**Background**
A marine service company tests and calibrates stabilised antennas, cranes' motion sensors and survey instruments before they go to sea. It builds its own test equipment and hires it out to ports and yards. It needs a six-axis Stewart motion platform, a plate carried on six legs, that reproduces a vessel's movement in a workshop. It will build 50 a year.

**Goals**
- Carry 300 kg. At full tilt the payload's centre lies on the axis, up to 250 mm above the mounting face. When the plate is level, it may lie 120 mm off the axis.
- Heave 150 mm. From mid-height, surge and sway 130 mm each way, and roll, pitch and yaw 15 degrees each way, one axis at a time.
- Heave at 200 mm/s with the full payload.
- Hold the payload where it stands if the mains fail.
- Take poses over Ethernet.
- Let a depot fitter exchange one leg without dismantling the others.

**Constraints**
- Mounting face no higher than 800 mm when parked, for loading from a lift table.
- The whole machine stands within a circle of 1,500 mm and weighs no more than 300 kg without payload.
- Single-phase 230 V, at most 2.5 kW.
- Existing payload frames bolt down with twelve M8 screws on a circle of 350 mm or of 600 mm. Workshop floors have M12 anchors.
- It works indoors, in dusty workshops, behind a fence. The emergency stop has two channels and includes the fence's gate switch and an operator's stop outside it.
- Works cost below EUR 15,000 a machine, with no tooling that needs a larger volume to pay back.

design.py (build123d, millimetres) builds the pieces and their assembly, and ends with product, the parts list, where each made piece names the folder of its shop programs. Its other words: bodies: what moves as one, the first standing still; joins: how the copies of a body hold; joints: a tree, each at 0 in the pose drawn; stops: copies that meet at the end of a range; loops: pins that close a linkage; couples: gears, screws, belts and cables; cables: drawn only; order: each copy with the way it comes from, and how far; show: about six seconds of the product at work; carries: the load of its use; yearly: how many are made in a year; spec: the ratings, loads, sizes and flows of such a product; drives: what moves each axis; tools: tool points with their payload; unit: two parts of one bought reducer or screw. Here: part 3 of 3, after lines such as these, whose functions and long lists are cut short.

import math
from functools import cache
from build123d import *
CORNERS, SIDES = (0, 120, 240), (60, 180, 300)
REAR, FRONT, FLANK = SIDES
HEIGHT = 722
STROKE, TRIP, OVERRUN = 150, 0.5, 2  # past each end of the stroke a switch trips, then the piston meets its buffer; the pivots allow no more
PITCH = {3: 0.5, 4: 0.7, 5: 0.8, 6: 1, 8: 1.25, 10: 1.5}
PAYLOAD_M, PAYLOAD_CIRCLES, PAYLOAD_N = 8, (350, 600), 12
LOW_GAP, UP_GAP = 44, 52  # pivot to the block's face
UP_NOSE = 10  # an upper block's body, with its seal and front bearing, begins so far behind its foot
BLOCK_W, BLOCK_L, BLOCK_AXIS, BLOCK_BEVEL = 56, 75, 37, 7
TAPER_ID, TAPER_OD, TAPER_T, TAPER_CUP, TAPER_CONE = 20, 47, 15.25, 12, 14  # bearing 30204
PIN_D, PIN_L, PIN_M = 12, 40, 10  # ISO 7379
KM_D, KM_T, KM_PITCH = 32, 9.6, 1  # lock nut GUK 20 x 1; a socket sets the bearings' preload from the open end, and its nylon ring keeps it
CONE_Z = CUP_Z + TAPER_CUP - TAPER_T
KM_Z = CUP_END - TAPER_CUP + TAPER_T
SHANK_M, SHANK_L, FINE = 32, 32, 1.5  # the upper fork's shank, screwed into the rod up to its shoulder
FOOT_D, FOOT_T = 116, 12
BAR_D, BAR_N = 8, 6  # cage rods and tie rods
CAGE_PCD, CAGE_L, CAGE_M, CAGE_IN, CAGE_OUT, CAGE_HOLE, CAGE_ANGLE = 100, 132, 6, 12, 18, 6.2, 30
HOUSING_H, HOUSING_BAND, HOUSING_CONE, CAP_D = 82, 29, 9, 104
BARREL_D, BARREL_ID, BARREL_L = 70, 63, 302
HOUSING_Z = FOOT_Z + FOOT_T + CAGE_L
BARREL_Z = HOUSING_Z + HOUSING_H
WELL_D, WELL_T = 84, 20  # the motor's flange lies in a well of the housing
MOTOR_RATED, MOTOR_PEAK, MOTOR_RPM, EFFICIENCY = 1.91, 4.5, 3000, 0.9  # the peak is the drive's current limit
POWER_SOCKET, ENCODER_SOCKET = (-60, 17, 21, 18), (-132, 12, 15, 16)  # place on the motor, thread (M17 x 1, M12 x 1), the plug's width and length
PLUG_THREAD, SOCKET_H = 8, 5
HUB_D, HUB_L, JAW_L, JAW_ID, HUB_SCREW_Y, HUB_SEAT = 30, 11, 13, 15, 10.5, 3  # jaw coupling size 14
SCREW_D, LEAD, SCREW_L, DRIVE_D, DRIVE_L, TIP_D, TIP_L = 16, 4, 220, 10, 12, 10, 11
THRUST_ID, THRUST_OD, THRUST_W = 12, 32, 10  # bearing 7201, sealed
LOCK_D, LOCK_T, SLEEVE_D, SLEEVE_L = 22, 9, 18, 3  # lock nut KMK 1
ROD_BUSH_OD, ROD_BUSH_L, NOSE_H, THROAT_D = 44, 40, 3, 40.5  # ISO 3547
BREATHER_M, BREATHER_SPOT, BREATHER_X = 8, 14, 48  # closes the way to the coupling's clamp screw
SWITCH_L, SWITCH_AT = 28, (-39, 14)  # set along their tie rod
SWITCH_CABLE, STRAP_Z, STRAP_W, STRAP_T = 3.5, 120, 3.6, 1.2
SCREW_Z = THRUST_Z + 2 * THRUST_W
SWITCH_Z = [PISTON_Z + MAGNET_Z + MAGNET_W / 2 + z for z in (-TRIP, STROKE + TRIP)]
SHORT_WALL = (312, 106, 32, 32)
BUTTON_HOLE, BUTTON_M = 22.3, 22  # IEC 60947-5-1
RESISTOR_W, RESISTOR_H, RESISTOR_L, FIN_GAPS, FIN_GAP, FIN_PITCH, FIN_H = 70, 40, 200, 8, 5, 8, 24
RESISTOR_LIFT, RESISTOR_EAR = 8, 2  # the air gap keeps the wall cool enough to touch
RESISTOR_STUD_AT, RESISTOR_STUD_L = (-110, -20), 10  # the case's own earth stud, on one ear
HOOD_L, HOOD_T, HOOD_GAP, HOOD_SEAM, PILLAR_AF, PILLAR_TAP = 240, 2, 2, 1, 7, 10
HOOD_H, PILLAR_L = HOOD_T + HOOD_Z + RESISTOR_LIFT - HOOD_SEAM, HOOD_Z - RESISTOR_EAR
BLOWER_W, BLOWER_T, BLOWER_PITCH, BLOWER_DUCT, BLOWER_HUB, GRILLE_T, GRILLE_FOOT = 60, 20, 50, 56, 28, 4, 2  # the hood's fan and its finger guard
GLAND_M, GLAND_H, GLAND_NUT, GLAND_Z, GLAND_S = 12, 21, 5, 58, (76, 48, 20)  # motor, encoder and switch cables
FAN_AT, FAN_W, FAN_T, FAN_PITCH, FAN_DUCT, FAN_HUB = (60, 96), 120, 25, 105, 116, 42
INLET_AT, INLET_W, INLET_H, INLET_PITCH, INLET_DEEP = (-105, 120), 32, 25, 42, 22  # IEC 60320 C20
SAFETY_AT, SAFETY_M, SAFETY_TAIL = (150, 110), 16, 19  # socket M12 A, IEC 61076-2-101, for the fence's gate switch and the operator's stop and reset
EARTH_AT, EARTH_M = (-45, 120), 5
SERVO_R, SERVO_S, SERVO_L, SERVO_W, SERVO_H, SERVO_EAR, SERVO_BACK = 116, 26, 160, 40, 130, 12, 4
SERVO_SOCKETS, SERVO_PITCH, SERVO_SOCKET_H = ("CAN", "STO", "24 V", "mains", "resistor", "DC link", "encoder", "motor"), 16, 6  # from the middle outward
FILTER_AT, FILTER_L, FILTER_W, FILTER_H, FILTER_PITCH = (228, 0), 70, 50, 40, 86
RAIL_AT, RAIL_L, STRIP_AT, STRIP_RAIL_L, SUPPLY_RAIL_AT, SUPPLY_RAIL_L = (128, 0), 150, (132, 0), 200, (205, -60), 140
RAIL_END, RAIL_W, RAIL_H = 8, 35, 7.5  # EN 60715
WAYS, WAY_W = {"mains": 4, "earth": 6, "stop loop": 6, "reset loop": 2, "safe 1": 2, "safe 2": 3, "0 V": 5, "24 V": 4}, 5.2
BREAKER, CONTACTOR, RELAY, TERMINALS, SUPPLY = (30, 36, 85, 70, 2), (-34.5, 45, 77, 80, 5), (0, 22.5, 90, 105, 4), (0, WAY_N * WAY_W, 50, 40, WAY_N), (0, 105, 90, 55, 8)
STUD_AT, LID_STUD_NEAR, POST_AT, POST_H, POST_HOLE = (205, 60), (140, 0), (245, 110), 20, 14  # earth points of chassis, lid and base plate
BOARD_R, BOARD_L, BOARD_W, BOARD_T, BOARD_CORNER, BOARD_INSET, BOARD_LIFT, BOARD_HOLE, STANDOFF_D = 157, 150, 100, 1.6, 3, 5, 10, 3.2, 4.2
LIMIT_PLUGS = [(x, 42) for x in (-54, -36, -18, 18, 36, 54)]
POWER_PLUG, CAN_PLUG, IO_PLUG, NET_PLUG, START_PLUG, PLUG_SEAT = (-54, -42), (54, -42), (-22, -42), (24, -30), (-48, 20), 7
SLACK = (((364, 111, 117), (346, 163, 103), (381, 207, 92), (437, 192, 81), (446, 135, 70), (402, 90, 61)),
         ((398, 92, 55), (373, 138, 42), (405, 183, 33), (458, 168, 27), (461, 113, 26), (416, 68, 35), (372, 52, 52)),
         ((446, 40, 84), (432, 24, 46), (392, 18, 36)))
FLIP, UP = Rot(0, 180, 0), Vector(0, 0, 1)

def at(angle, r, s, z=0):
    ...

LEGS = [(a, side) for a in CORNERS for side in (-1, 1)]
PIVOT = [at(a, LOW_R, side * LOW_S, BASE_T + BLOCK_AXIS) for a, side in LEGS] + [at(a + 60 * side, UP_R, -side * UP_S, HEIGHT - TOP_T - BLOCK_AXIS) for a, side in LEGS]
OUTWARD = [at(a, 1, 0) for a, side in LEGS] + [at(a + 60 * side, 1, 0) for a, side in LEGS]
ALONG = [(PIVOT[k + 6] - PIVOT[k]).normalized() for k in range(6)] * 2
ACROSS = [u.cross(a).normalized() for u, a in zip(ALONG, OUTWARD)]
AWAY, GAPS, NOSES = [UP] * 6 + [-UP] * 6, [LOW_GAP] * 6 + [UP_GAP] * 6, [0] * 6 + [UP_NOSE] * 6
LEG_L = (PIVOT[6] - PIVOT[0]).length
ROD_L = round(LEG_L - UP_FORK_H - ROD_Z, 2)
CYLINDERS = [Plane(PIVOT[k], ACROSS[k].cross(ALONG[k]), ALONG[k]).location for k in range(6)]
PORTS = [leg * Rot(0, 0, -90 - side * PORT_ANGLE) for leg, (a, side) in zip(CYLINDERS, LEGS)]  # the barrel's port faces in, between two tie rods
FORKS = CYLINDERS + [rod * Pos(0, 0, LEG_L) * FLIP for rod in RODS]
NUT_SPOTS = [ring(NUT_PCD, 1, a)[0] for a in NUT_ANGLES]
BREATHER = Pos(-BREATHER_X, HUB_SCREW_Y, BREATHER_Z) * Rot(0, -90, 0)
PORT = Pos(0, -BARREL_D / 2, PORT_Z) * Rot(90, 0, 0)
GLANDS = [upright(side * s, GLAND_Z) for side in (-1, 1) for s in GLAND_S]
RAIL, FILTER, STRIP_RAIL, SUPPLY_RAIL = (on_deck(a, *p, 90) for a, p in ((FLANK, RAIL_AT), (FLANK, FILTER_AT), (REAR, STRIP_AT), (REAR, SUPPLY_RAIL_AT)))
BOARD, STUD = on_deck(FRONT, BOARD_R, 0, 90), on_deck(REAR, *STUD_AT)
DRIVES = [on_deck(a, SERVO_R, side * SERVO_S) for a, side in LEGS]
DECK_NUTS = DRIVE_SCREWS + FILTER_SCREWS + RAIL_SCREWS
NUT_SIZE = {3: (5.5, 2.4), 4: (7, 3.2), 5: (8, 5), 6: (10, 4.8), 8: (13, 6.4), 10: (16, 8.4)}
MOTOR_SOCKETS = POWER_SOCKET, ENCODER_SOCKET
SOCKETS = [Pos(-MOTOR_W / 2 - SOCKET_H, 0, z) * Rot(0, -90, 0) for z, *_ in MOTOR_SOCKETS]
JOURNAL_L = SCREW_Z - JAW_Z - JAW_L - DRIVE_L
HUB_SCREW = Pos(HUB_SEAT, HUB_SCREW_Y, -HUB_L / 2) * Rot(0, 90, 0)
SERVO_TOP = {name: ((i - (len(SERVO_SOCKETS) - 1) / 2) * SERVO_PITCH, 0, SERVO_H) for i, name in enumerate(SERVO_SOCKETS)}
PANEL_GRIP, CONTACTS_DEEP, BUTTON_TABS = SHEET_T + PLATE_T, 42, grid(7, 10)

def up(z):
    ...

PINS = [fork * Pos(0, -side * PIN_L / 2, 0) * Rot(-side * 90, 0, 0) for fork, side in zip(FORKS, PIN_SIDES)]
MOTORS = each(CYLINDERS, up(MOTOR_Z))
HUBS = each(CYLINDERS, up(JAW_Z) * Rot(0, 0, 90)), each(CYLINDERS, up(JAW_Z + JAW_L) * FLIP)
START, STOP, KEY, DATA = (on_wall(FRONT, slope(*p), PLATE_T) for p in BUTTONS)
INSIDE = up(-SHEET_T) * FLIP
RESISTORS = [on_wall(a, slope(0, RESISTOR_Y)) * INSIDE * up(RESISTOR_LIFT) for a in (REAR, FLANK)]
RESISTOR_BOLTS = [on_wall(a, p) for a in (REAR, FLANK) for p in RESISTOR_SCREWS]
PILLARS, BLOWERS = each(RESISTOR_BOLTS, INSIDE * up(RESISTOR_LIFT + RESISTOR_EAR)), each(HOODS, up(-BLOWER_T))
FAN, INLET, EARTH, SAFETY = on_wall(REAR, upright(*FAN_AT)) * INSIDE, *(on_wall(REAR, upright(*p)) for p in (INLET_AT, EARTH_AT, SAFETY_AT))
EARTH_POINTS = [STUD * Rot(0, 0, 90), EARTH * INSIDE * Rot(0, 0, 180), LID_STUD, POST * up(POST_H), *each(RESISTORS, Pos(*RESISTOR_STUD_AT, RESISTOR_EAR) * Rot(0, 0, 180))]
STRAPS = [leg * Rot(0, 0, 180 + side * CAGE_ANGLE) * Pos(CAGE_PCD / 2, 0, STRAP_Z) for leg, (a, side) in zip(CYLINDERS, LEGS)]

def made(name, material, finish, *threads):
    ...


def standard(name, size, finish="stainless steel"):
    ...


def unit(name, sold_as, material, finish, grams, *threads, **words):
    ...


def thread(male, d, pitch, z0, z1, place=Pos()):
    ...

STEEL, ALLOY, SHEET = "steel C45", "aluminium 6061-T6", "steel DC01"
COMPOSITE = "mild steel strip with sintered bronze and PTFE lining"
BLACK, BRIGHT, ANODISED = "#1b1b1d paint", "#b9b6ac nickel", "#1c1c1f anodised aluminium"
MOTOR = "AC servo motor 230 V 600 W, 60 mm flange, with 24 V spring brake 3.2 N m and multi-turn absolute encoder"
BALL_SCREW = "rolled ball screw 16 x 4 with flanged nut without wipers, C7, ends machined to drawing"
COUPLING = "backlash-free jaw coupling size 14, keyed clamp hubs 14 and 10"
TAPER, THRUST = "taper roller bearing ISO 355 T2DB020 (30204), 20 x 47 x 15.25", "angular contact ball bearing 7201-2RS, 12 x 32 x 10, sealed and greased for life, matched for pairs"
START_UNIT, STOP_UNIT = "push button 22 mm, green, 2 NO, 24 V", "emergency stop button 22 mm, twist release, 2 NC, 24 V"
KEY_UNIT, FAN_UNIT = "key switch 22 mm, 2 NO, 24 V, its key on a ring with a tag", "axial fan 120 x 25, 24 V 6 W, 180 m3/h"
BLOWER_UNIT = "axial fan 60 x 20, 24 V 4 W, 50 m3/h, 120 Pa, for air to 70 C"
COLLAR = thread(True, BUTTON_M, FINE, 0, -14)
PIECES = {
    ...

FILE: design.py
    **made("Flank wall", SHEET, BLACK),
    **made("Rear wall", SHEET, BLACK),
    **made("Corner wall", SHEET, BLACK),
    **made("Lid", SHEET, BLACK),
    **made("Panel", "aluminium 5052-H32", "white paint"),
    **made("Sign", "aluminium 5052-H32", "aluminium"),
    **made("Rating plate", "aluminium 5052-H32", "aluminium"),
    **made("Controller board", "FR4", "green plastic"),
    **standard("Cover screw", "ISO10642 M4x16"),
    **standard("Block screw", "ISO4762 M6x16", "blackened steel"),
    **standard("Block dowel", "ISO2338 6x12"),
    **standard("Pivot washer", "ISO7089 M10"),
    **standard("Pivot nut", "ISO7040 M10"),
    **standard("Fork dowel", "ISO2338 8x16"),
    **standard("Fork screw", "ISO10642 M8x20"),
    **standard("Cage nut", "DIN1587 M6"),
    **standard("Tie nut", "DIN1587 M8"),
    **standard("Motor screw", "ISO4762 M5x20"),
    **standard("Hub screw", "ISO4762 M3x10"),
    **standard("Piston screw", "ISO4762 M5x20"),
    **standard("Floor screw", "ISO7380 M5x12"),
    **standard("Chassis screw", "ISO4762 M6x25"),
    **standard("Chassis nut", "CLINCH M5"),
    **standard("Deck screw", "ISO4762 M4x10"),
    **standard("Deck nut", "CLINCH M4"),
    **standard("Board standoff", "STANDOFF M3x12"),
    **standard("Board screw", "ISO4762 M3x6"),
    **standard("Earth stud", "STUD M5x12"),
    **standard("Earth screw", "ISO7380 M5x10"),
    **standard("Wall screw", "ISO7380 M5x8"),
    **standard("Lid nut", "CLINCH M4"),
    **standard("Resistor screw", "ISO7380 M4x20"),
    **standard("Hood screw", "ISO4762 M4x10"),
    **standard("Hood stud", "STUD M4x30"),
    **standard("Fan screw", "ISO7380 M4x35", "blackened steel"),
    **standard("Wall nut", "ISO4032 M4"),
    **standard("Inlet screw", "ISO7380 M3x10", "blackened steel"),
    **standard("Inlet nut", "ISO4032 M3"),
    **unit("Shaft seal", "rotary shaft seal 28 x 40 x 7, type A, NBR", "rubber NBR", "black rubber", 10),
    **unit("Taper bearing cup", TAPER, "bearing steel 100Cr6", "steel", 40),
    **unit("Taper bearing cone", TAPER, "bearing steel 100Cr6", "steel", 80),
    **unit("Shaft nut", "bearing lock nut with nylon insert GUK M20 x 1, 32 x 9.6", STEEL, "steel", 31, thread(False, TAPER_ID, KM_PITCH, 0, KM_T)),
    **unit("Eye bush", "flanged composite bush 12 x 14 x 9, flange 20", COMPOSITE, "tin-plated steel", 4),
    **unit("Pivot pin", "shoulder screw 12 x 40, M10, ISO 7379, 12.9", "alloy steel 42CrMo4", "steel", 58, thread(True, PIN_M, PITCH[PIN_M], -3, -16)),
    **unit("Servo motor", MOTOR, STEEL, "black paint", 1950, *[thread(True, kind[1], 1, PLUG_THREAD, 0, place) for kind, place in zip(MOTOR_SOCKETS, SOCKETS)]),
    **unit("Motor shaft", MOTOR, STEEL, "steel", 175),
    **unit("Motor key", MOTOR, STEEL, "steel", 3),
    **unit("Motor nameplate", MOTOR, ALLOY, "aluminium", 2),
    **unit("Motor plug", "keyed circular power plug M17 x 1, 630 V 14 A, with earth, brake pair and cable clamp", "zinc", "black paint", 30, thread(False, POWER_SOCKET[1], 1, 0, PLUG_THREAD + 1)),
    **unit("Encoder plug", "keyed circular signal plug M12 x 1, 8 pins, 30 V 2 A, with cable clamp", "PA6", "black plastic", 10, thread(False, ENCODER_SOCKET[1], 1, 0, PLUG_THREAD + 1)),
    **unit("Motor hub", COUPLING, ALLOY, "aluminium", 20, thread(False, 3, PITCH[3], -HUB_SEAT - 0.5, -HUB_SEAT - 10, HUB_SCREW)),
    **unit("Spindle hub", COUPLING, ALLOY, "aluminium", 22, thread(False, 3, PITCH[3], -HUB_SEAT - 0.5, -HUB_SEAT - 10, HUB_SCREW)),
    **unit("Coupling spider", "polyurethane spider 98 Shore A for jaw coupling size 14", "TPU", "red plastic", 6),
    **unit("Breather", "sintered breather plug M8", "brass C360", "blackened steel", 5, thread(True, BREATHER_M, PITCH[BREATHER_M], 0, -7)),
    **unit("Thrust bearing outer ring", THRUST, "bearing steel 100Cr6", "steel", 17),
    **unit("Thrust bearing inner ring", THRUST, "bearing steel 100Cr6", "steel", 19),
    **unit("Spindle nut", "self-locking bearing lock nut KMK 1, M12 x 1", STEEL, "steel", 16, thread(False, THRUST_ID, 1, 0, LOCK_T)),
    **unit("Ball screw", BALL_SCREW, STEEL, "steel", 380, thread(True, THRUST_ID, 1, -JOURNAL_L, -2 * THRUST_W - 1)),
    **unit("Ball nut", BALL_SCREW, "case-hardening steel 16MnCr5", "steel", 190),
    **unit("Spindle key", "round-ended key 3 x 3 x 10", STEEL, "steel", 0.7),
    **unit("Tip circlip", "shaft circlip DIN 471 10 x 1", "spring steel", "blackened steel", 0.4, flexible=True),
    **unit("Guide band", "piston guide band 15 x 1.5, bronze-filled PTFE", "PTFE", "brown plastic", 11, flexible=True),
    **unit("Magnet band", "flexible magnet band 6 x 4 for pistons", "rubber NBR", "dark grey rubber", 15),
    **unit("Port plug", "rubber blanking plug for a 7 mm hole", "rubber NBR", "black rubber", 0.4),
    **unit("Cable tie", "cable tie 3.6 x 140, nylon, 180 N", "PA6", "black plastic", 0.7, flexible=True),
    **unit("Limit switch", "magnetic cylinder switch 24 V, NC, with tie-rod clip", "PA6", "black plastic", 12),
    **unit("Rod bush", "wrapped composite bush 40 x 44 x 40", COMPOSITE, "tin-plated steel", 80),
    **unit("Rod seal", "double-lip rod wiper seal 40 x 48 x 5/8, polyurethane, for ISO 6195 C", "TPU", "black rubber", 4),
    **unit("Chassis spacer", "aluminium spacer 12 x 6.4 x 10", ALLOY, "aluminium", 2),
    **unit("Servo drive", "servo drive 230 V 600 W, 3.5 A rated, 9 A peak, CAN, with two-channel safe torque off and 24 V brake output", "PC-ABS V0", "dark grey plastic", 850),
    **unit("Power supply", "power supply 230 V to 24 V 150 W, fused, finger-proof, with rail clip", "PC-ABS V0", "dark grey plastic", 310),
    **unit("Supply rail", "top-hat rail EN 60715 35 x 7.5 x 140", "galvanised steel DX51D", "zinc steel", 48),
    **unit("Mains filter", "mains filter 250 V 16 A", SHEET, "zinc steel", 280),
    **unit("Mounting rail", "top-hat rail EN 60715 35 x 7.5 x 150", "galvanised steel DX51D", "zinc steel", 51),
    **unit("Terminal rail", "top-hat rail EN 60715 35 x 7.5 x 200", "galvanised steel DX51D", "zinc steel", 68),
    **unit("Circuit breaker", "circuit breaker 230 V C16, two poles, with rail clip", "PA6 V0", "light grey plastic", 230),
    **unit("Contactor", "contactor 230 V 18 A, coil 24 V, with mirror contact, with rail clip", "PA6 V0", "dark grey plastic", 480),
    **unit("Safety relay", "two-channel safety relay 24 V, 6 A, with monitored reset, one instant and two delayed contacts, with rail clip", "PA6 V0", "yellow plastic", 200),
    **unit("Terminal blocks", "terminal blocks 2.5 mm2 24 A, thirty-two ways, with bridges, with rail clip", "PA6 V0", "grey plastic", 256),
    **unit("Earth post", "brass earth pillar M5 x 20, stud 8, tapped 12", "brass C360", "brass", 9, thread(True, EARTH_M, PITCH[EARTH_M], 0, -8),
           thread(False, EARTH_M, PITCH[EARTH_M], POST_H, POST_H - 12)),
    **unit("Earth nut", "serrated flange nut M5, class 8, zinc plated, DIN 6923", STEEL, "zinc steel", 2, thread(False, EARTH_M, PITCH[EARTH_M], 0, NUT_SIZE[EARTH_M][1])),
    **unit("Earth terminal", "insulated ring terminal M5, 2.5 mm2, 125 C", "copper", "tin", 1),
    **unit("Thumb screw", "knurled thumb screw DIN 464 M4 x 8", STEEL, "blackened steel", 8, thread(True, 4, PITCH[4], 0, -8)),
    **unit("Start button", START_UNIT, "zinc", "chrome", 50, COLLAR),
    **unit("Start cap", START_UNIT, "PC", "#149a5a plastic", 4),
    **unit("Stop button", STOP_UNIT, "zinc", "black plastic", 55, COLLAR),
    **unit("Stop head", STOP_UNIT, "PC", "#d0202a plastic", 12),
    **unit("Key switch", KEY_UNIT, "zinc", "black plastic", 50, COLLAR),
    **unit("Key lock", KEY_UNIT, "nickel silver", "chrome", 25),
    **unit("Key fob", KEY_UNIT, "stainless steel 304", "stainless steel", 12),
    **unit("Data socket", "RJ45 panel socket 22 mm, metal", "zinc", "chrome", 35, thread(True, BUTTON_M, FINE, 0, -24)),
    **unit("Panel nut", "ring nut M22 x 1.5", "PA6", "black plastic", 2, thread(False, BUTTON_M, FINE, -PANEL_GRIP, -PANEL_GRIP - 5)),
    **unit("Braking resistor", "finned braking resistor 50 ohm, 300 W in free air, with thermal switch, earth stud M5 and silicone leads", ALLOY, "aluminium", 900,
           thread(True, EARTH_M, PITCH[EARTH_M], RESISTOR_EAR + RESISTOR_STUD_L, RESISTOR_EAR, Pos(RESISTOR_STUD_AT))),
    **unit("Hood pillar", "brass pillar M4 x 40, 7 across flats, tapped 10 at each end", "brass C360", "brass", 13, thread(False, 4, PITCH[4], 0, PILLAR_TAP),
           thread(False, 4, PITCH[4], PILLAR_L, PILLAR_L - PILLAR_TAP)),
    **unit("Hood fan", BLOWER_UNIT, "PBT-GF30", "black plastic", 38),
    **unit("Hood fan rotor", BLOWER_UNIT, "PBT-GF30", "black plastic", 26),
    **unit("Hood fan guard", "finger guard 60 x 60", "PC-ABS V0", "black plastic", 5),
    **unit("Resistor spacer", "stainless spacer 8 x 4.3 x 8", "stainless steel 304", "stainless steel", 2),
    **unit("Fan", FAN_UNIT, "PBT-GF30", "black plastic", 100),
    **unit("Fan rotor", FAN_UNIT, "PBT-GF30", "black plastic", 70),
    **unit("Fan guard", "filter guard 120 x 120 with washable mat", "PC-ABS V0", "black plastic", 30),
    **unit("Lid mat", "coarse nylon filter mat 5 mm, self-extinguishing, with adhesive edge, cut to the lid's vents", "PA6", "dark grey plastic", 17),
    **unit("Panel mat", "coarse nylon filter mat 5 mm, self-extinguishing, with adhesive edge, cut to 296 x 110 with four holes", "PA6", "dark grey plastic", 4),
    **unit("Safety socket", "circular connector M12 A, 8 pins, panel, front mount, 30 V, 2 A", "brass C360", "nickel", 21, thread(True, SAFETY_M, FINE, 0, 4 - SAFETY_TAIL)),
    **unit("Socket nut", "hex lock nut M16 x 1.5, 19 across flats", "brass C360", "nickel", 3, thread(False, SAFETY_M, FINE, 0, 3)),
    **unit("Mains inlet", "appliance inlet IEC 60320 C20, 250 V 16 A", "PA6 V0", "black plastic", 18),
    **unit("Cable gland", "cable gland M12 x 1.5 for 3.5 to 7 mm", "PA6", "black plastic", 3, thread(True, GLAND_M, FINE, 0, -8)),
    **unit("Gland nut", "lock nut M12 x 1.5 for a cable gland", "PA6", "black plastic", 1, thread(False, GLAND_M, FINE, 0, GLAND_NUT)),
}


# ---- Bodies and joins. Each joint j and leg k owns a run of the copies of a piece.
def own(owner, *pieces):
    """The copies of these pieces that belong to one joint or leg; (piece, n) if it has n."""
    runs = [p if isinstance(p, tuple) else (p, 1) for p in pieces]
    return [f"{piece}-{owner * n + i + 1}" for piece, n in runs for i in range(n)]


def every(piece, last, first=1):
    return [f"{piece}-{i}" for i in range(first, last + 1)]


def pin(j):
    return own(j, "Pivot pin", "Pivot washer", "Pivot nut")


def block_of(j):
    return f"Joint block-{j + 1}" if j < 6 else f"Upper block-{j - 5}"


def shaft_of(j):
    return f"Eye shaft-{j + 1}" if j < 6 else f"Upper eye shaft-{j - 5}"


def spacer_of(j):
    return f"Cup spacer-{j + 1}" if j < 6 else f"Upper cup spacer-{j - 5}"


def joined(kind, copies, to):
    return [[copy, to, kind] for copy in copies]


CUPS, CONES, OUTERS, INNERS = ("Taper bearing cup", 2), ("Taper bearing cone", 2), ("Thrust bearing outer ring", 2), ("Thrust bearing inner ring", 2)
BOLTS, DOWELS, LID_BOLTS, BUSHES = ("Block screw", 6), ("Block dowel", 2), ("Cover screw", 4), ("Eye bush", 2)
WALLS = ["Rear wall-1", "Corner wall-2", "Panel wall-1", "Corner wall-3", "Flank wall-1", "Corner wall-1"]
RAIL_DEVICES = ["Contactor-1", "Safety relay-1", "Circuit breaker-1"]
# Screws, nuts and threaded pieces of plates, joints and legs that have no locking of their own are set with thread locker, which is listed as no join
BODIES = {"base": ["Base plate-1"], "platform": ["Top plate-1", *[c for j in range(6, 12) for c in [block_of(j), spacer_of(j), *own(j, "Block cover", LID_BOLTS, BOLTS, DOWELS, "Shaft seal", CUPS)]]]}
JOINS = [*[[a, b, "weld"] for a, b in zip(WALLS, WALLS[1:] + WALLS[:1])], *joined("glue", ["Panel-1", "Sign-1", "Panel mat-1"], "Panel wall-1"), ["Lid mat-1", "Lid-1", "glue"],
         ["Rating plate-1", "Rear wall-1", "glue"], ["Rating plate-2", "Flank wall-1", "glue"], *joined("clamp", RAIL_DEVICES, "Mounting rail-1"),
         ["Power supply-1", "Supply rail-1", "clamp"], ["Terminal blocks-1", "Terminal rail-1", "clamp"], ["Key fob-1", "Key lock-1", "linked"], ["Earth stud-2", "Lid-1", "press"],
         *joined("press", [*every("Chassis nut", 6), *every("Deck nut", len(DECK_NUTS)), *every("Board standoff", 6), "Earth stud-1"], "Chassis-1"),
         *[j for c in range(3) for j in joined("press", own(c, ("Lid nut", 2)), f"Corner wall-{c + 1}")],
         *[j for i in range(2) for j in joined("press", own(i, ("Hood stud", 4)), f"Resistor hood-{i + 1}")]]
for j in range(12):
    BODIES[f"{'lower' if j < 6 else 'upper'} shaft {j % 6 + 1}"] = [shaft_of(j), *own(j, CONES, "Shaft nut", BUSHES)]
    JOINS += [[f"Shaft seal-{j + 1}", block_of(j), "press"], *joined("press", own(j, CONES, BUSHES), shaft_of(j)), *joined("press", own(j, DOWELS), "Base plate-1" if j < 6 else "Top plate-1")]
for k in range(6):
    n = k + 1
    BODIES[f"cylinder {n}"] = pin(k) + own(k, "Housing", "Lower fork", "Foot plate", "Fork dowel", ("Fork screw", 2), ("Cage rod", BAR_N), ("Cage nut", BAR_N), "Servo motor", "Motor nameplate", "Motor plug", "Encoder plug",
                                           ("Motor screw", 4), "Breather", OUTERS, "Clamp ring", ("Buffer", 2), "Barrel", "Port plug", "Cable tie", ("Tie rod", BAR_N), ("Limit switch", 2), "Front cap",
                                           "Rod bush", "Rod seal", ("Tie nut", BAR_N))
    BODIES[f"screw {n}"] = own(k, "Ball screw", "Spindle key", "Motor shaft", "Motor key", "Motor hub", "Spindle hub", "Coupling spider", "Hub screw", INNERS, "Bearing sleeve", "Spindle nut", "Tip guide",
                               "Tip circlip") + own(k + 6, "Hub screw")
    BODIES[f"rod {n}"] = pin(k + 6) + own(k, "Push rod", "Ball nut", ("Piston screw", len(NUT_SPOTS)), "Piston", "Guide band", "Magnet band", "Upper fork")
    JOINS += [[f"Fork dowel-{n}", f"Lower fork-{n}", "press"], *joined("press", own(k, "Rod bush", "Rod seal"), f"Front cap-{n}"),  # the wiper is folded into its groove and squeezed 19% there
              [f"Port plug-{n}", f"Barrel-{n}", "press"],
              [f"Buffer-{2 * n - 1}", f"Housing-{n}", "glue"], [f"Buffer-{2 * n}", f"Front cap-{n}", "glue"], [f"Cable tie-{n}", own(k, ("Cage rod", BAR_N))[2 + k % 2], "tie"],
              [f"Motor hub-{n}", f"Motor shaft-{n}", "clamp"], [f"Spindle hub-{n}", f"Ball screw-{n}", "clamp"], *joined("clamp", own(k, ("Limit switch", 2)), own(k, ("Tie rod", BAR_N))[BAR_N // 2])]

# ---- Motion. The platform heaves 169; from 80 over park it surges or sways 150, rolls or yaws 20 degrees, and pitches 20 one way and 19 the other.
# The buffers bound the mechanism: with each leg at either end, in all 64 ways, the platform is short of any dead centre, the joints are within their ranges, and nothing meets.
# The rated 300 kg has its centre within 300 of the plate's face and on its axis for 20 degrees of tilt, or within 500 and 50 of the axis for 10 degrees, or within 150 of the axis if level.
#   No leg then holds more than 1890 N, and its motor gives 2700 N without a pause.
#   With the legs on their buffers in the worst of the 64 ways, one holds 4890 N; its motor gives 6360 N at its peak, and its brake holds 5020 N without the screw's friction.
# A leg that trips its switch at full speed stands 1.8 further on (4 ms for switch, board and bus, 10 ms of peak torque), 0.3 into the buffer.
# The machine is anchored to the floor and works behind a fence. Positive pitch turns a leg toward its block, which is what ends that side of the range.
# All six legs carry the platform alike; here it hangs on leg 1, and the other upper shafts close the loops in their two bearings
# A leg's spin turns the nut on the screw and adds 0.011 mm a degree, which the controller takes off and the couples leave out
JOINTS, LOOPS = [], []

for k in range(6):
    n, axis = k + 1, {"at": (CYLINDERS[k] * up(SCREW_Z)).position, "axis": ALONG[k]}
    JOINTS += [{"name": f"lower roll {n}", "type": "hinge", "on": "base", "moves": f"lower shaft {n}", "at": PIVOT[k], "axis": OUTWARD[k], "range": [-30, 30]},
               {"name": f"lower pitch {n}", "type": "hinge", "on": f"lower shaft {n}", "moves": f"cylinder {n}", "at": PIVOT[k], "axis": ACROSS[k], "range": [-30, 22]},
               {"name": f"leg {n}", "type": "turn-slide", "on": f"cylinder {n}", "moves": f"rod {n}", **axis, "range": {"slide": [-OVERRUN, STROKE + OVERRUN], "turn": [-50, 50]}},
               {"name": f"motor {n}", "type": "hinge", "on": f"cylinder {n}", "moves": f"screw {n}", **axis},
               {"name": f"upper pitch {n}", "type": "hinge", "on": f"rod {n}", "moves": f"upper shaft {n}", "at": PIVOT[k + 6], "axis": ACROSS[k + 6], "range": [-45, 47]}]
    if k:
        LOOPS += [{"between": [f"upper shaft {n}", "platform"], "at": PIVOT[k + 6] + OUTWARD[k + 6] * (UP_GAP + z), "axis": OUTWARD[k + 6]} for z in (UP_NOSE + CONE_Z + TAPER_T / 2, KM_Z - TAPER_T / 2)]
    else:
        JOINTS += [{"name": "upper roll 1", "type": "hinge", "on": "upper shaft 1", "moves": "platform", "at": PIVOT[6], "axis": OUTWARD[6], "range": [-55, 55]}]
NEWTONS = 2 * math.pi * EFFICIENCY / (LEAD / 1000)  # of thrust for each N m


def pose(seconds, x=0, y=0, z=80, roll=0, pitch=0, yaw=0):
    """The six strokes that carry the platform to this pose."""
    middle = Pos(0, 0, PIVOT[6].Z)
    move = Pos(x, y, z) * middle * Rot(roll, pitch, yaw) * middle.inverse()
    return {"move": {f"leg {k + 1}.slide": round(((move * Pos(PIVOT[k + 6])).position - PIVOT[k]).length - LEG_L, 1) for k in range(6)}, "seconds": seconds}


# ---- Order of assembly
def put(copies, way=None, travel=0):
    return {"put": [copies] if isinstance(copies, str) else copies, **({"from": way, "travel": travel} if way else {})}


def steer(copies, *moves):
    return {"put": [copies] if isinstance(copies, str) else copies, "path": list(moves)}


def group(name, *steps):
    return {"group": name, "steps": list(steps)}


def out_of(place):
    return place.z_axis.direction


def singly(piece, places, travel, first=1):
    """Copies that each come in along their own axis."""
    return [put(f"{piece}-{first + i}", out_of(place), travel) for i, place in enumerate(places)]


def joint_group(j):
    back, n = OUTWARD[j], j + 1
    front, rear = ([f"Taper bearing {part}-{2 * j + i}" for part in ("cup", "cone")] for i in (1, 2))
    return group(f"joint {n}", put(block_of(j)), put(f"Shaft seal-{n}", back, BLOCK_L), put(front, back, BLOCK_L), put(spacer_of(j), back, BLOCK_L),
                 put(shaft_of(j), -back, BLOCK_L + 5), put(rear, back, 35), put(f"Shaft nut-{n}", back, 20), put(f"Block cover-{n}", back, 20), put(own(j, LID_BOLTS), back, 20),
                 put(f"Eye bush-{2 * n - 1}", -ACROSS[j], 10), put(f"Eye bush-{2 * n}", ACROSS[j], 10))


def leg_groups(k):
    u, n, port = ALONG[k], k + 1, out_of(PORTS[k] * PORT)
    lower, upper = ([f"Thrust bearing {part} ring-{2 * k + i}" for part in ("outer", "inner")] for i in (1, 2))
    return [
        group(f"spindle {n}", put(own(k, "Ball screw", "Ball nut")), put(f"Piston-{n}", u, SCREW_L), put(own(k, ("Piston screw", len(NUT_SPOTS))), -u, 25),
              {"put": own(k, "Guide band", "Magnet band"), "in_place": "wound"},  # split bands, sprung open round the piston
              put(f"Clamp ring-{n}", -u, 70), put(upper, -u, 50), put(lower, -u, 40), put(f"Bearing sleeve-{n}", -u, 30),
              put(f"Spindle nut-{n}", -u, 25), put(f"Spindle key-{n}", -ACROSS[k], 5), put(f"Tip guide-{n}", u, 15), put(f"Tip circlip-{n}", u, 5)),
        group(f"spindle hub {n}", put(f"Spindle hub-{n}"), put(f"Hub screw-{n + 6}", out_of(HUBS[1][k] * HUB_SCREW), 20)),
        group(f"motor hub {n}", put(f"Motor hub-{n}"), put(f"Hub screw-{n}", out_of(HUBS[0][k] * HUB_SCREW), 20)),
        group(f"motor {n}", put(own(k, "Servo motor", "Motor shaft", "Motor key", "Motor nameplate")), put(f"@motor hub {n}", u, 15), put(f"Coupling spider-{n}", u, 15)),
        group(f"cap {n}", put(f"Front cap-{n}"), put(f"Rod bush-{n}", -u, ROD_BUSH_L + 5), put(f"Rod seal-{n}", u, 12), put(f"Buffer-{2 * n}", -u, 10)),
        group(f"foot {n}", put(f"Lower fork-{n}"), put(f"Fork dowel-{n}", u, 10), put(f"Foot plate-{n}", u, 10), put(own(k, ("Fork screw", 2)), u, 25)),
        group(f"leg {n}", put(f"Housing-{n}"), put(f"Buffer-{2 * n - 1}", u, 10), put(f"@spindle {n}", u, 70), put(f"@spindle hub {n}", -u, WELL_T + 60), put(f"Push rod-{n}", u, SCREW_L),
              put(f"Barrel-{n}", u, ROD_L + 90), put(f"Port plug-{n}", port, 10), put(own(k, ("Tie rod", BAR_N)), u, 20), put(own(k, ("Limit switch", 2)), u, BARREL_L),
              put(f"@cap {n}", u, 170), put(own(k, ("Tie nut", BAR_N)), u, 12), put(f"Upper fork-{n}", u, SHANK_L + 5), put(f"@motor {n}", -u, WELL_T + 50),
              put(own(k, ("Motor screw", 4)), -u, WELL_T + 25), put(f"Breather-{n}", out_of(CYLINDERS[k] * BREATHER), 15), put(own(k, ("Cage rod", BAR_N)), -u, 15), put(f"@foot {n}", -u, 22),
              put(own(k, ("Cage nut", BAR_N)), -u, 10), put(own(k, "Motor plug", "Encoder plug"), out_of(CYLINDERS[k] * SOCKETS[0]), 25), {"put": [f"Cable tie-{n}"], "in_place": "tied"})]


def pinning(j):
    head, clear = out_of(PINS[j]), [FORKS[j].x_axis.direction * 400] if j < 6 else [OUTWARD[j] * -60, UP * -100]
    return [steer(f"Pivot {part}-{j + 1}", head * travel, *clear) for part, travel in (("pin", PIN_L + (32 if j < 6 else 18)), ("washer", -18), ("nut", -16))]


def seating(j):
    """A joint slides over its dowels and is bolted."""
    return [put(f"@joint {j + 1}", OUTWARD[j], BLOCK_L), put(own(j, BOLTS), AWAY[j], 20)]


def hanging(k):
    """A leg is offered to its upper eye, pinned and swung in; its lower joint then slides into its fork."""
    turn = {"at": PIVOT[k + 6], "axis": -ACROSS[k + 6], "angle": 25}
    leg = steer(f"@leg {k + 1}", ALONG[k].rotate(Axis((0, 0, 0), turn["axis"]), turn["angle"]) * -80, OUTWARD[k + 6] * 400)
    return [{**leg, "turn": turn}, *pinning(k + 6), *seating(k), *pinning(k)]


def hood_group(i):
    back = out_of(RESISTORS[i])
    return group(f"hood {i + 1}", put(f"Resistor hood-{i + 1}"), put(own(i, ("Hood stud", 4)), -back, 35), put(own(i, "Hood fan", "Hood fan rotor"), back, 35), put(own(i, "Hood fan guard"), back, 12),
                 put(own(i + 1, ("Wall nut", 4)), back, 10))


def resistor_steps(i):
    back, inward = out_of(RESISTORS[i]), at((REAR, FLANK)[i], -150, 0)
    return [steer(f"Braking resistor-{i + 1}", back * 12, inward), put(own(i, ("Hood pillar", 2)), back, 12), put(f"Earth terminal-{i + 5}", back, 12), put(f"Earth nut-{i + 4}", back, 12),
            steer(f"@hood {i + 1}", back * HOOD_H, inward), put(own(i, ("Hood screw", 2)), back, 12)]


def wall_steps():
    panel = out_of(START)
    buttons = [["Start button-1", "Start cap-1"], ["Stop button-1", "Stop head-1"], ["Key switch-1", "Key lock-1", "Key fob-1"], ["Data socket-1"]]
    rear, inward = out_of(INLET), [p * INSIDE for p in RESISTOR_BOLTS]
    return [put(every("Lid nut", 6), -UP, 5), put("Panel-1", panel, 5), put("Sign-1", at(FRONT, 1, 0), 5), put("Panel mat-1", -panel, 10), *singly("Rating plate", [r * FLIP for r in RESISTORS], 5),
            *[put(button, panel, 50) for button in buttons], put(every("Panel nut", 4), -panel, 50),
            put("Fan guard-1", rear, 10), put(every("Fan screw", 4), rear, 40), put(["Fan-1", "Fan rotor-1"], -rear, 35), put(every("Wall nut", 4), -rear, 10),
            *singly("Resistor screw", RESISTOR_BOLTS, 24), *singly("Resistor spacer", inward, 20), *resistor_steps(0), *resistor_steps(1),
            put("Safety socket-1", rear, 25), put("Socket nut-1", -rear, 20), put("Mains inlet-1", rear, 32), put(every("Inlet screw", 2), rear, 12),
            put(every("Inlet nut", 2), -rear, 8), put("Earth screw-1", rear, 12), put("Earth terminal-2", -rear, 10), put("Earth nut-2", -rear, 10),
            *[put(own(c, (piece, len(GLANDS))), at(a, way, 0), 10) for c, a in enumerate(CORNERS) for piece, way in (("Cable gland", 1), ("Gland nut", -1))]]


ORDER = [
    *[joint_group(j) for j in range(12)], *[g for k in range(6) for g in leg_groups(k)], hood_group(0), hood_group(1),
    group("rail", put("Mounting rail-1"), *[put(device, at(FLANK, 0, 1), RAIL_L) for device in RAIL_DEVICES]),
    group("strip", put("Terminal rail-1"), put("Terminal blocks-1", at(REAR, 0, 1), STRIP_RAIL_L)),
    group("supply", put("Supply rail-1"), put("Power supply-1", at(REAR, 0, 1), SUPPLY_RAIL_L)),
    group("lid", put("Lid-1"), put("Earth stud-2", UP, 14), put("Earth terminal-3", -UP, 12), put("Earth nut-3", -UP, 12), put("Lid mat-1", UP, 10)),
    group("chassis", put("Chassis-1"), *[put(own(c, ("Chassis nut", 2)), at(a, -1, 0), 5) for c, a in enumerate(CORNERS)], put("Earth stud-1", -UP, 14), put(every("Deck nut", len(DECK_NUTS)), -UP, 5),
          put(every("Board standoff", 6), -UP, 14), put([*every("Servo drive", 6), "Mains filter-1", "@rail", "@strip", "@supply"], UP, 10), put(every("Deck screw", len(DECK_NUTS)), UP, 12),
          put("Controller board-1", UP, 10), put(every("Board screw", 6), UP, 8), put("Earth terminal-1", UP, 12), put("Earth nut-1", UP, 12)),
    group("top", put("Top plate-1"), put(every("Block dowel", 24, 13), -UP, 10), *[step for j in range(6, 12) for step in seating(j)]),
    group("cabinet", put(WALLS[0]), *[put(wall, at(REAR + 60 * i, 1, 0), 20) for i, wall in enumerate(WALLS) if i], *wall_steps()),
    put("Base plate-1"), put("Floor sheet-1", UP, 10), put(every("Floor screw", 6), UP, 15), put("Earth post-1", UP, 10), put(every("Chassis spacer", 6), UP, 10),
    put("@chassis", UP, 25), put(every("Chassis screw", 6), UP, 30), put("Earth terminal-4", UP, 10), put("Earth screw-2", UP, 12),
    put("@cabinet", UP, 200), *[put(own(c, ("Wall screw", 2)), at(a, 1, 0), 12) for c, a in enumerate(CORNERS)], put("@lid", UP, 20), put(every("Thumb screw", 6), UP, 10),
    # The top hangs on a hoist until the last leg is pinned
    put(every("Block dowel", 12), UP, 10), *seating(0), put("@leg 1", ALONG[0], 40), *pinning(0), put("@top", ALONG[0], 40), *pinning(6), *[step for k in range(1, 6) for step in hanging(k)]]


# ---- Cables
def spot(frame, *place):
    return (frame * Pos(*place)).position


def lead(d, colour, *corners):
    """A cable along straight runs, bent at three and a half diameters."""
    through = [["base", corners[0], (corners[1] - corners[0]).normalized()]]
    for a, b, c in zip(corners, corners[1:], corners[2:]):
        u, v = (b - a).normalized(), (c - b).normalized()
        turn, r = u.get_angle(v), 3.5 * d
        if turn > 1:
            axis, n = Axis((0, 0, 0), u.cross(v)), math.ceil(turn / 46)
            centre = b + (v - u).normalized() * r / math.cos(math.radians(turn / 2))
            through += [["base", centre + way.cross(axis.direction) * r, way] for way in (u.rotate(axis, turn * i / n) for i in range(n + 1))]
    return {"d": d, "finish": f"{colour} rubber", "through": [*through, ["base", corners[-1], (corners[-1] - corners[-2]).normalized()]]}


def level(z, *places):
    return [Vector(p.X, p.Y, z) for p in places]


def hop(d, colour, start, end, z, *via):
    """Up from one terminal, across at height z, down to the other."""
    return lead(d, colour, start, *level(z, start, *via, end), end)


def terminal(device, pole, side, rail=RAIL):
    """A terminal of a device on a rail; side 1 faces the cabinet's middle."""
    x, width, length, height, poles = device
    return spot(rail, x + width * ((pole + 0.5) / poles - 0.5), side * length / 3, RAIL_H + 0.7 * height - 2)


def clamp(net, n, side):
    """A clamp of the terminal strip, on this net's way n."""
    return terminal(TERMINALS, sum(list(WAYS.values())[:list(WAYS).index(net)]) + n, side, STRIP_RAIL)


def socket(k, name, side=0):
    return spot(DRIVES[k], *SERVO_TOP[name]) + at(LEGS[k][0], 0, 4 * side, SERVO_SOCKET_H)


def plug(place, aside=0):
    return spot(BOARD, place[0] + aside, place[1], BOARD_LIFT + BOARD_T + PLUG_SEAT)


def chain(d, colour, name, start, z, drives):
    """From a source through these drives, each socket with a way in and a way out."""
    way = 1 if (drives[1] - drives[0]) % 6 == 1 else -1
    return [hop(d, colour, a, socket(k, name, -way), z) for a, k in zip([start, *[socket(k, name, way) for k in drives]], drives)]


def leg_cables(k):
    (a, side), body, leg = LEGS[k], f"cylinder {k + 1}", CYLINDERS[k]
    gland, down = [at(a, SHORT_WALL[0] + GLAND_H, side * s, GLAND_Z) for s in GLAND_S], -ALONG[k]

    def slack(start, n):
        way = [start, *[at(a, r, side * s, z) for r, s, z in SLACK[n]], gland[n]]
        return [["base", q, ((r - q).normalized() + (q - p).normalized()).normalized()] for p, q, r in zip(way, way[1:], way[2:])]

    out = []
    for n, (d, name, r, s, z) in enumerate(((7, "motor", 240, 50, 200), (6, "encoder", 255, SERVO_S, 214))):
        end, to = MOTORS[k] * SOCKETS[n] * up(MOTOR_SOCKETS[n][3]), socket(k, name)
        cable = lead(d, "black", gland[n], at(a, r, side * GLAND_S[n], GLAND_Z), *level(z, at(a, 226, side * s), to), to)
        cable["through"][:0] = [[body, end.position, out_of(end)], *slack(end.position, n)]
        out.append(cable)
    lower, upper = ([spot(leg, SWITCH_AT[0], -side * SWITCH_AT[1], z + end * SWITCH_L / 2) for end in (-1, 1)] for z in SWITCH_Z)
    out.append({"d": 3, "finish": "black rubber", "through": [[body, upper[0], down], [body, lower[1], down]]})
    post, beside, past = plug(LIMIT_PLUGS[(3 - k) % 6]), (BAR_D + SWITCH_CABLE) / 2, (FOOT_D - CAGE_PCD + SWITCH_CABLE) / 2 + 1
    run = [lower[0], *[spot(STRAPS[k], x, 0, z - STRAP_Z) for x, z in ((beside, BARREL_Z), (past, HOUSING_Z + HOUSING_BAND), (past, HOUSING_Z), (beside, STRAP_Z + STRAP_W), (beside, STRAP_Z - STRAP_W))]]
    inside = lead(SWITCH_CABLE, "black", gland[2], at(a, 265, side * GLAND_S[2], GLAND_Z), *level(174, at(a, 245, side * 4), at(a, 35, side * 4), post), post)
    inside["through"][:0] = [*[[body, p, down] for p in run], *slack(run[-1], 2)]
    return [*out, inside]


def tab(button, n):
    """One of a button's tabs, and where its lead bends."""
    return [spot(button, *BUTTON_TABS[n], -CONTACTS_DEEP - z) for z in (0, 16)]


def from_panel(button, n, end, z):
    return lead(3, "grey", *tab(button, n), *level(z, at(FRONT, 110, 30), end), end)


def from_resistor(d, i, end, to, *via):
    """From one end of a resistor, at its own height."""
    start, bend = (spot(RESISTORS[i], end * (RESISTOR_L / 2 + x), RESISTOR_W / 3, 10) for x in (0, 36))
    return lead(d, "white", start, *level(start.Z, bend, *via, to), to)


def from_lug(n, side, *via):
    """Each earth point has its own lead to its own clamp."""
    way, to = [*[spot(EARTH_POINTS[n], x, 0, 2.4) for x in (19.5, 35)], *via], clamp("earth", min(n + 1, WAYS["earth"] - 1), side)
    return lead(3, "green", *way, *level(way[-1].Z, to), to)


def from_blower(i, to, *via):
    """From the side of a hood's fan, at its own height."""
    start, bend = (spot(BLOWERS[i], 0, -BLOWER_W / 2 - y, BLOWER_T / 4) for y in (0, 20))
    return lead(3, "black", start, *level(start.Z, bend, *via, to), to)


def from_relay(pole, z, to):
    """From the safety relay's outer row back over its top, away from the hood, and only then up."""
    start = terminal(RELAY, pole, -1)
    inner = start - at(FLANK, 36, 0)
    return lead(3, "blue", start, *level(153, start, inner), *level(z, inner, to), to)


def from_rear(d, colour, start, r, to, *via):
    """Straight in from the rear wall as far as r, then level."""
    return lead(d, colour, start, *level(start.Z, start - out_of(INLET) * (start.dot(out_of(INLET)) - r), *via, to), to)


INLET_TABS, INLET_EARTH = (spot(INLET, 0, y, -INLET_DEEP - 8) for y in (-4, 4))
FILTER_LINE, FILTER_LOAD = ([spot(FILTER, end * (FILTER_L - 20) / 2, y, FILTER_H + 8) for y in (-8, 8)] for end in (1, -1))
SUPPLY_IN, SUPPLY_OUT = (terminal(SUPPLY, pole, side, SUPPLY_RAIL) for pole, side in ((0, -1), (7, 1)))
PASSAGE = at(0, 206, -90), at(0, 206, 90)  # from the flank to the rear, past the ends of two drives
CHAINS = (1, 0, 5), (2, 3, 4)
CABLES = [
    *[cable for k in range(6) for cable in leg_cables(k)],
    # Mains and DC links
    from_rear(6, "grey", INLET_TABS, 225, terminal(BREAKER, 1, 1), PASSAGE[0]),
    hop(6, "grey", terminal(BREAKER, 0, -1), FILTER_LINE[1], 108),
    hop(6, "grey", FILTER_LOAD[1], terminal(CONTACTOR, 0, -1), 113),
    hop(6, "grey", FILTER_LOAD[0], SUPPLY_IN, 106, at(FLANK, 245, 120)),
    hop(6, "grey", terminal(CONTACTOR, 0, 1), clamp("mains", 0, 1), 230),
    *[cable for n, drives in zip((1, 3), CHAINS) for cable in chain(6, "grey", "mains", clamp("mains", n, -1), 222, drives)],
    *[cable for way, drives in zip((-1, 1), CHAINS) for cable in chain(5, "white", "DC link", socket(drives[0], "DC link", way), 208, drives[1:])],
    from_resistor(4, 0, -1, socket(2, "resistor")), from_resistor(4, 1, -1, socket(0, "resistor")),
    # Earth; the lid's lead hangs in a loop, so that the lid can be laid aside
    from_rear(3, "green", INLET_EARTH, 236, clamp("earth", 0, -1)),
    from_lug(0, -1, at(REAR, STUD_AT[0], STUD_AT[1] + 35, 84)), from_lug(1, -1, at(REAR, 240, -14, 108)), from_lug(2, 1, at(REAR, 15, 0, 225), at(REAR, 15, 0, 90), at(REAR, 80, 0, 90)),
    from_lug(3, -1, *level(100, at(FLANK, POST_AT[0], POST_AT[1] - 35), *PASSAGE)),
    from_lug(4, -1, at(REAR, 200, 145, 135), at(REAR, 170, 100, 117)), from_lug(5, 1),
    # 24 V
    hop(4, "blue", SUPPLY_OUT, clamp("24 V", 0, -1), 104),
    *[cable for n, drives in enumerate(CHAINS) for cable in chain(4, "blue", "24 V", clamp("24 V", n, 1), 202, drives)],
    hop(4, "blue", clamp("24 V", 2, 1), plug(POWER_PLUG), 214), hop(3, "blue", clamp("0 V", 0, 1), terminal(RELAY, 3, 1), 218),
    from_rear(3, "black", spot(FAN, 0, 0, FAN_T), 200, clamp("24 V", 2, -1)),
    from_blower(0, clamp("24 V", 3, -1)), from_blower(1, clamp("24 V", 3, 1), *PASSAGE, at(REAR, STRIP_AT[0], -100), at(REAR, STRIP_AT[0], 66)),
    # Stop loop: relay, stop button, key, safety socket, thermal switches, relay
    from_panel(STOP, 1, terminal(RELAY, 0, 1), 184),
    lead(3, "grey", *tab(STOP, 3), *tab(KEY, 3)[::-1]),
    from_panel(KEY, 1, clamp("stop loop", 0, 1), 179),
    from_rear(5, "yellow", spot(SAFETY, 0, 0, -SAFETY_TAIL), 235, clamp("stop loop", 2, -1)),
    from_resistor(3, 0, 1, clamp("stop loop", 4, -1), at(REAR, 160, -126)), from_resistor(3, 1, 1, clamp("stop loop", 5, -1), at(FLANK, 160, -126)),
    hop(3, "grey", clamp("stop loop", 4, 1), terminal(RELAY, 1, 1), 210),
    # Reset loop: relay, board, safety socket, the contactor's mirror contact, relay
    hop(3, "grey", terminal(RELAY, 2, 1), plug(IO_PLUG, -1.25), 188), hop(3, "grey", plug(IO_PLUG, 3.75), clamp("reset loop", 0, 1), 184),
    hop(3, "grey", clamp("reset loop", 1, 1), terminal(CONTACTOR, 2, 1), 213), hop(3, "grey", terminal(CONTACTOR, 2, -1), terminal(RELAY, 0, -1), 132),
    # The relay's two delayed contacts, the contactor's coil and safe torque off
    from_relay(2, 226, clamp("safe 1", 0, -1)), from_relay(3, 234, clamp("safe 2", 0, -1)),
    hop(3, "blue", clamp("safe 1", 0, 1), terminal(CONTACTOR, 4, 1), 217),
    *[cable for net, drives in zip(("safe 1", "safe 2"), CHAINS) for cable in chain(3, "yellow", "STO", clamp(net, 1, 1), 192, drives)],
    # Start button, Ethernet and CAN
    *[lead(2, "grey", *tab(START, n), *level(tab(START, n)[1].Z, plug(START_PLUG, aside)), plug(START_PLUG, aside)) for n, aside in ((1, -1.25), (3, 1.25))],
    lead(4, "grey", spot(DATA, 0, 0, -24), spot(DATA, 0, 0, -40), plug(NET_PLUG) + UP * 40, plug(NET_PLUG) + UP * 11),
    lead(4, "violet", plug(CAN_PLUG), *level(100, plug(CAN_PLUG), at(FRONT, 130, 90)), *level(182, at(FRONT, 130, 90), socket(4, "CAN", -1)), socket(4, "CAN", -1)),
    *chain(4, "violet", "CAN", socket(4, "CAN", 1), 182, (5, 0, 1, 2, 3)),
]

product = {
    "name": "Six-axis Stewart motion platform, 300 kg",
    "yearly": 50,
    "pieces": PIECES,
    "bodies": BODIES,
    "joins": JOINS,
    "joints": JOINTS,
    "loops": LOOPS,
    "stops": [{"joint": f"leg {n}.slide", "at": end, "between": [f"Piston-{n}", f"Buffer-{2 * n - 1 + i}"]} for n in range(1, 7) for i, end in enumerate((-OVERRUN, STROKE + OVERRUN))],
    "couples": [{"follows": f"motor {n}", "drive": f"leg {n}.slide", "ratio": -360 / LEAD, "between": [f"Ball screw-{n}", f"Ball nut-{n}"], "unit": True} for n in range(1, 7)],
    "drives": [{"joint": f"leg {n}.slide", "by": [f"Servo motor-{n}", f"Motor shaft-{n}"], "rated": round(MOTOR_RATED * NEWTONS - 5, -1), "peak": round(MOTOR_PEAK * NEWTONS - 5, -1),
                "speed": MOTOR_RPM / 60 * LEAD, "brake": True} for n in range(1, 7)],
    "tools": [{"on": "Top plate-1", "at": [0, 0, HEIGHT], "payload_kg": 300}],
    # 230 V, 16 A: C20 inlet - two-pole C16 breaker - filter - contactor - terminals - two chains of three drives, 3 x 1.5 mm2; 8 A lifting the full load at full speed.
    #   The power supply is fed from the filter, ahead of the contactor. All terminals under the lid are finger-proof, and the tabs of inlet and filter are sleeved.
    # DC link, 385 V at most: each chain shares one, 2 x 1.5 mm2, and one 300 W braking resistor. In steady full heave that takes 160 W.
    #   Its hood's fan drives 8 l/s along the fins, 3 m/s and 33 W/m2K on 0.097 m2: in air of 41 C the case reaches 100 C, and hood and leaving air 60 C.
    #   Only the resistor's own leads pass under its hood; they and its earth lead are silicone for 180 C. If the fan stops, the thermal switch opens at 150 C.
    # Heat: with drives and supply 540 W at most. Through its filter the wall's fan blows in 25 l/s, half of its free flow; the air leaves by lid and panel 16 K warmer.
    #   The mats there throttle it further, so the cabinet's temperature is to be tested with them.
    # Earth: the inlet to the strip's earth ways; from there one lead each to rear wall, chassis, lid, the post in base plate and floor sheet, and the stud on each resistor's case,
    #   and a core to filter, supply and both chains. A resistor's screws, pillars and hood are bare metal on its case.
    #   Each motor and its leg are earthed by a core of the motor cable. The top plate carries nothing electric.
    # 24 V, 6.25 A, from the power supply: drives' logic 6 x 0.2 A, brakes 6 x 0.5 A, safe torque off 0.1 A, contactor 0.25 A, board 0.2 A, safety relay 0.1 A, fans 0.25 + 2 x 0.17 A; 5.5 A in all.
    # 3.3 V, 1 A, from the board's own converter: controller, Ethernet, CAN.
    # Motor n (3.5 A, 8.3 A peak) and its brake: drive n (9 A peak, brake output), by the 7 mm cable, 4 x 0.75 + 2 x 0.25 mm2, and a plug for 630 V and 14 A.
    # Encoder n: drive n, by the 6 mm cable and a smaller plug. Limit switches of leg n: two inputs of the board, by the 3.5 mm cable.
    # Data socket: the board's Ethernet port. Board to drives: CAN, from drive to drive. Each of the three fans: the strip's 24 V.
    # Stop loop, two channels: safety relay - stop button (2 NC) - key switch - safety socket, pins 1 to 4 - one resistor's thermal switch in each channel - safety relay.
    #   From the socket it runs through the fence's gate switch and the operator's stop button; with no plug in it, the loop is open. Any break drops the relay, which stays off until it is reset.
    # Reset loop: safety relay - dry contact on the board - safety socket, pins 5 and 6, to the operator's reset button outside the fence - the contactor's mirror contact - safety relay.
    #   A welded contactor keeps it open. Start button: an input of the board; pressed on the last look round inside the fence, it lets the board close its contact.
    # The relay's instant contact tells the board to stop the legs, and 0.2 s later its two delayed contacts open.
    #   Safe 1 feeds the contactor's coil and each drive's first safe-torque-off input; safe 2 feeds the second and, by the third core of the drives' 24 V leads, the brakes.
    # A lead of several cores is drawn as one, and ends on one terminal of its group; the ties that gather the leads into looms are left out
    "cables": CABLES,
    "order": ORDER,
    "show": [pose(1.2, z=168), pose(1.2, roll=20), pose(0.8, pitch=20), pose(0.7, x=150), pose(0.8, y=150), pose(0.9, yaw=20), pose(0.9, z=0)],
    "carries": [{"on": ["Top plate-1"], "newtons": 2950}],
    "spec": {"size": [None, None, HEIGHT], "grams": 250000, "volts": 230, "watts": 2500,
             "mates": [["Top plate-1", f"M{PAYLOAD_M}"]]},
}
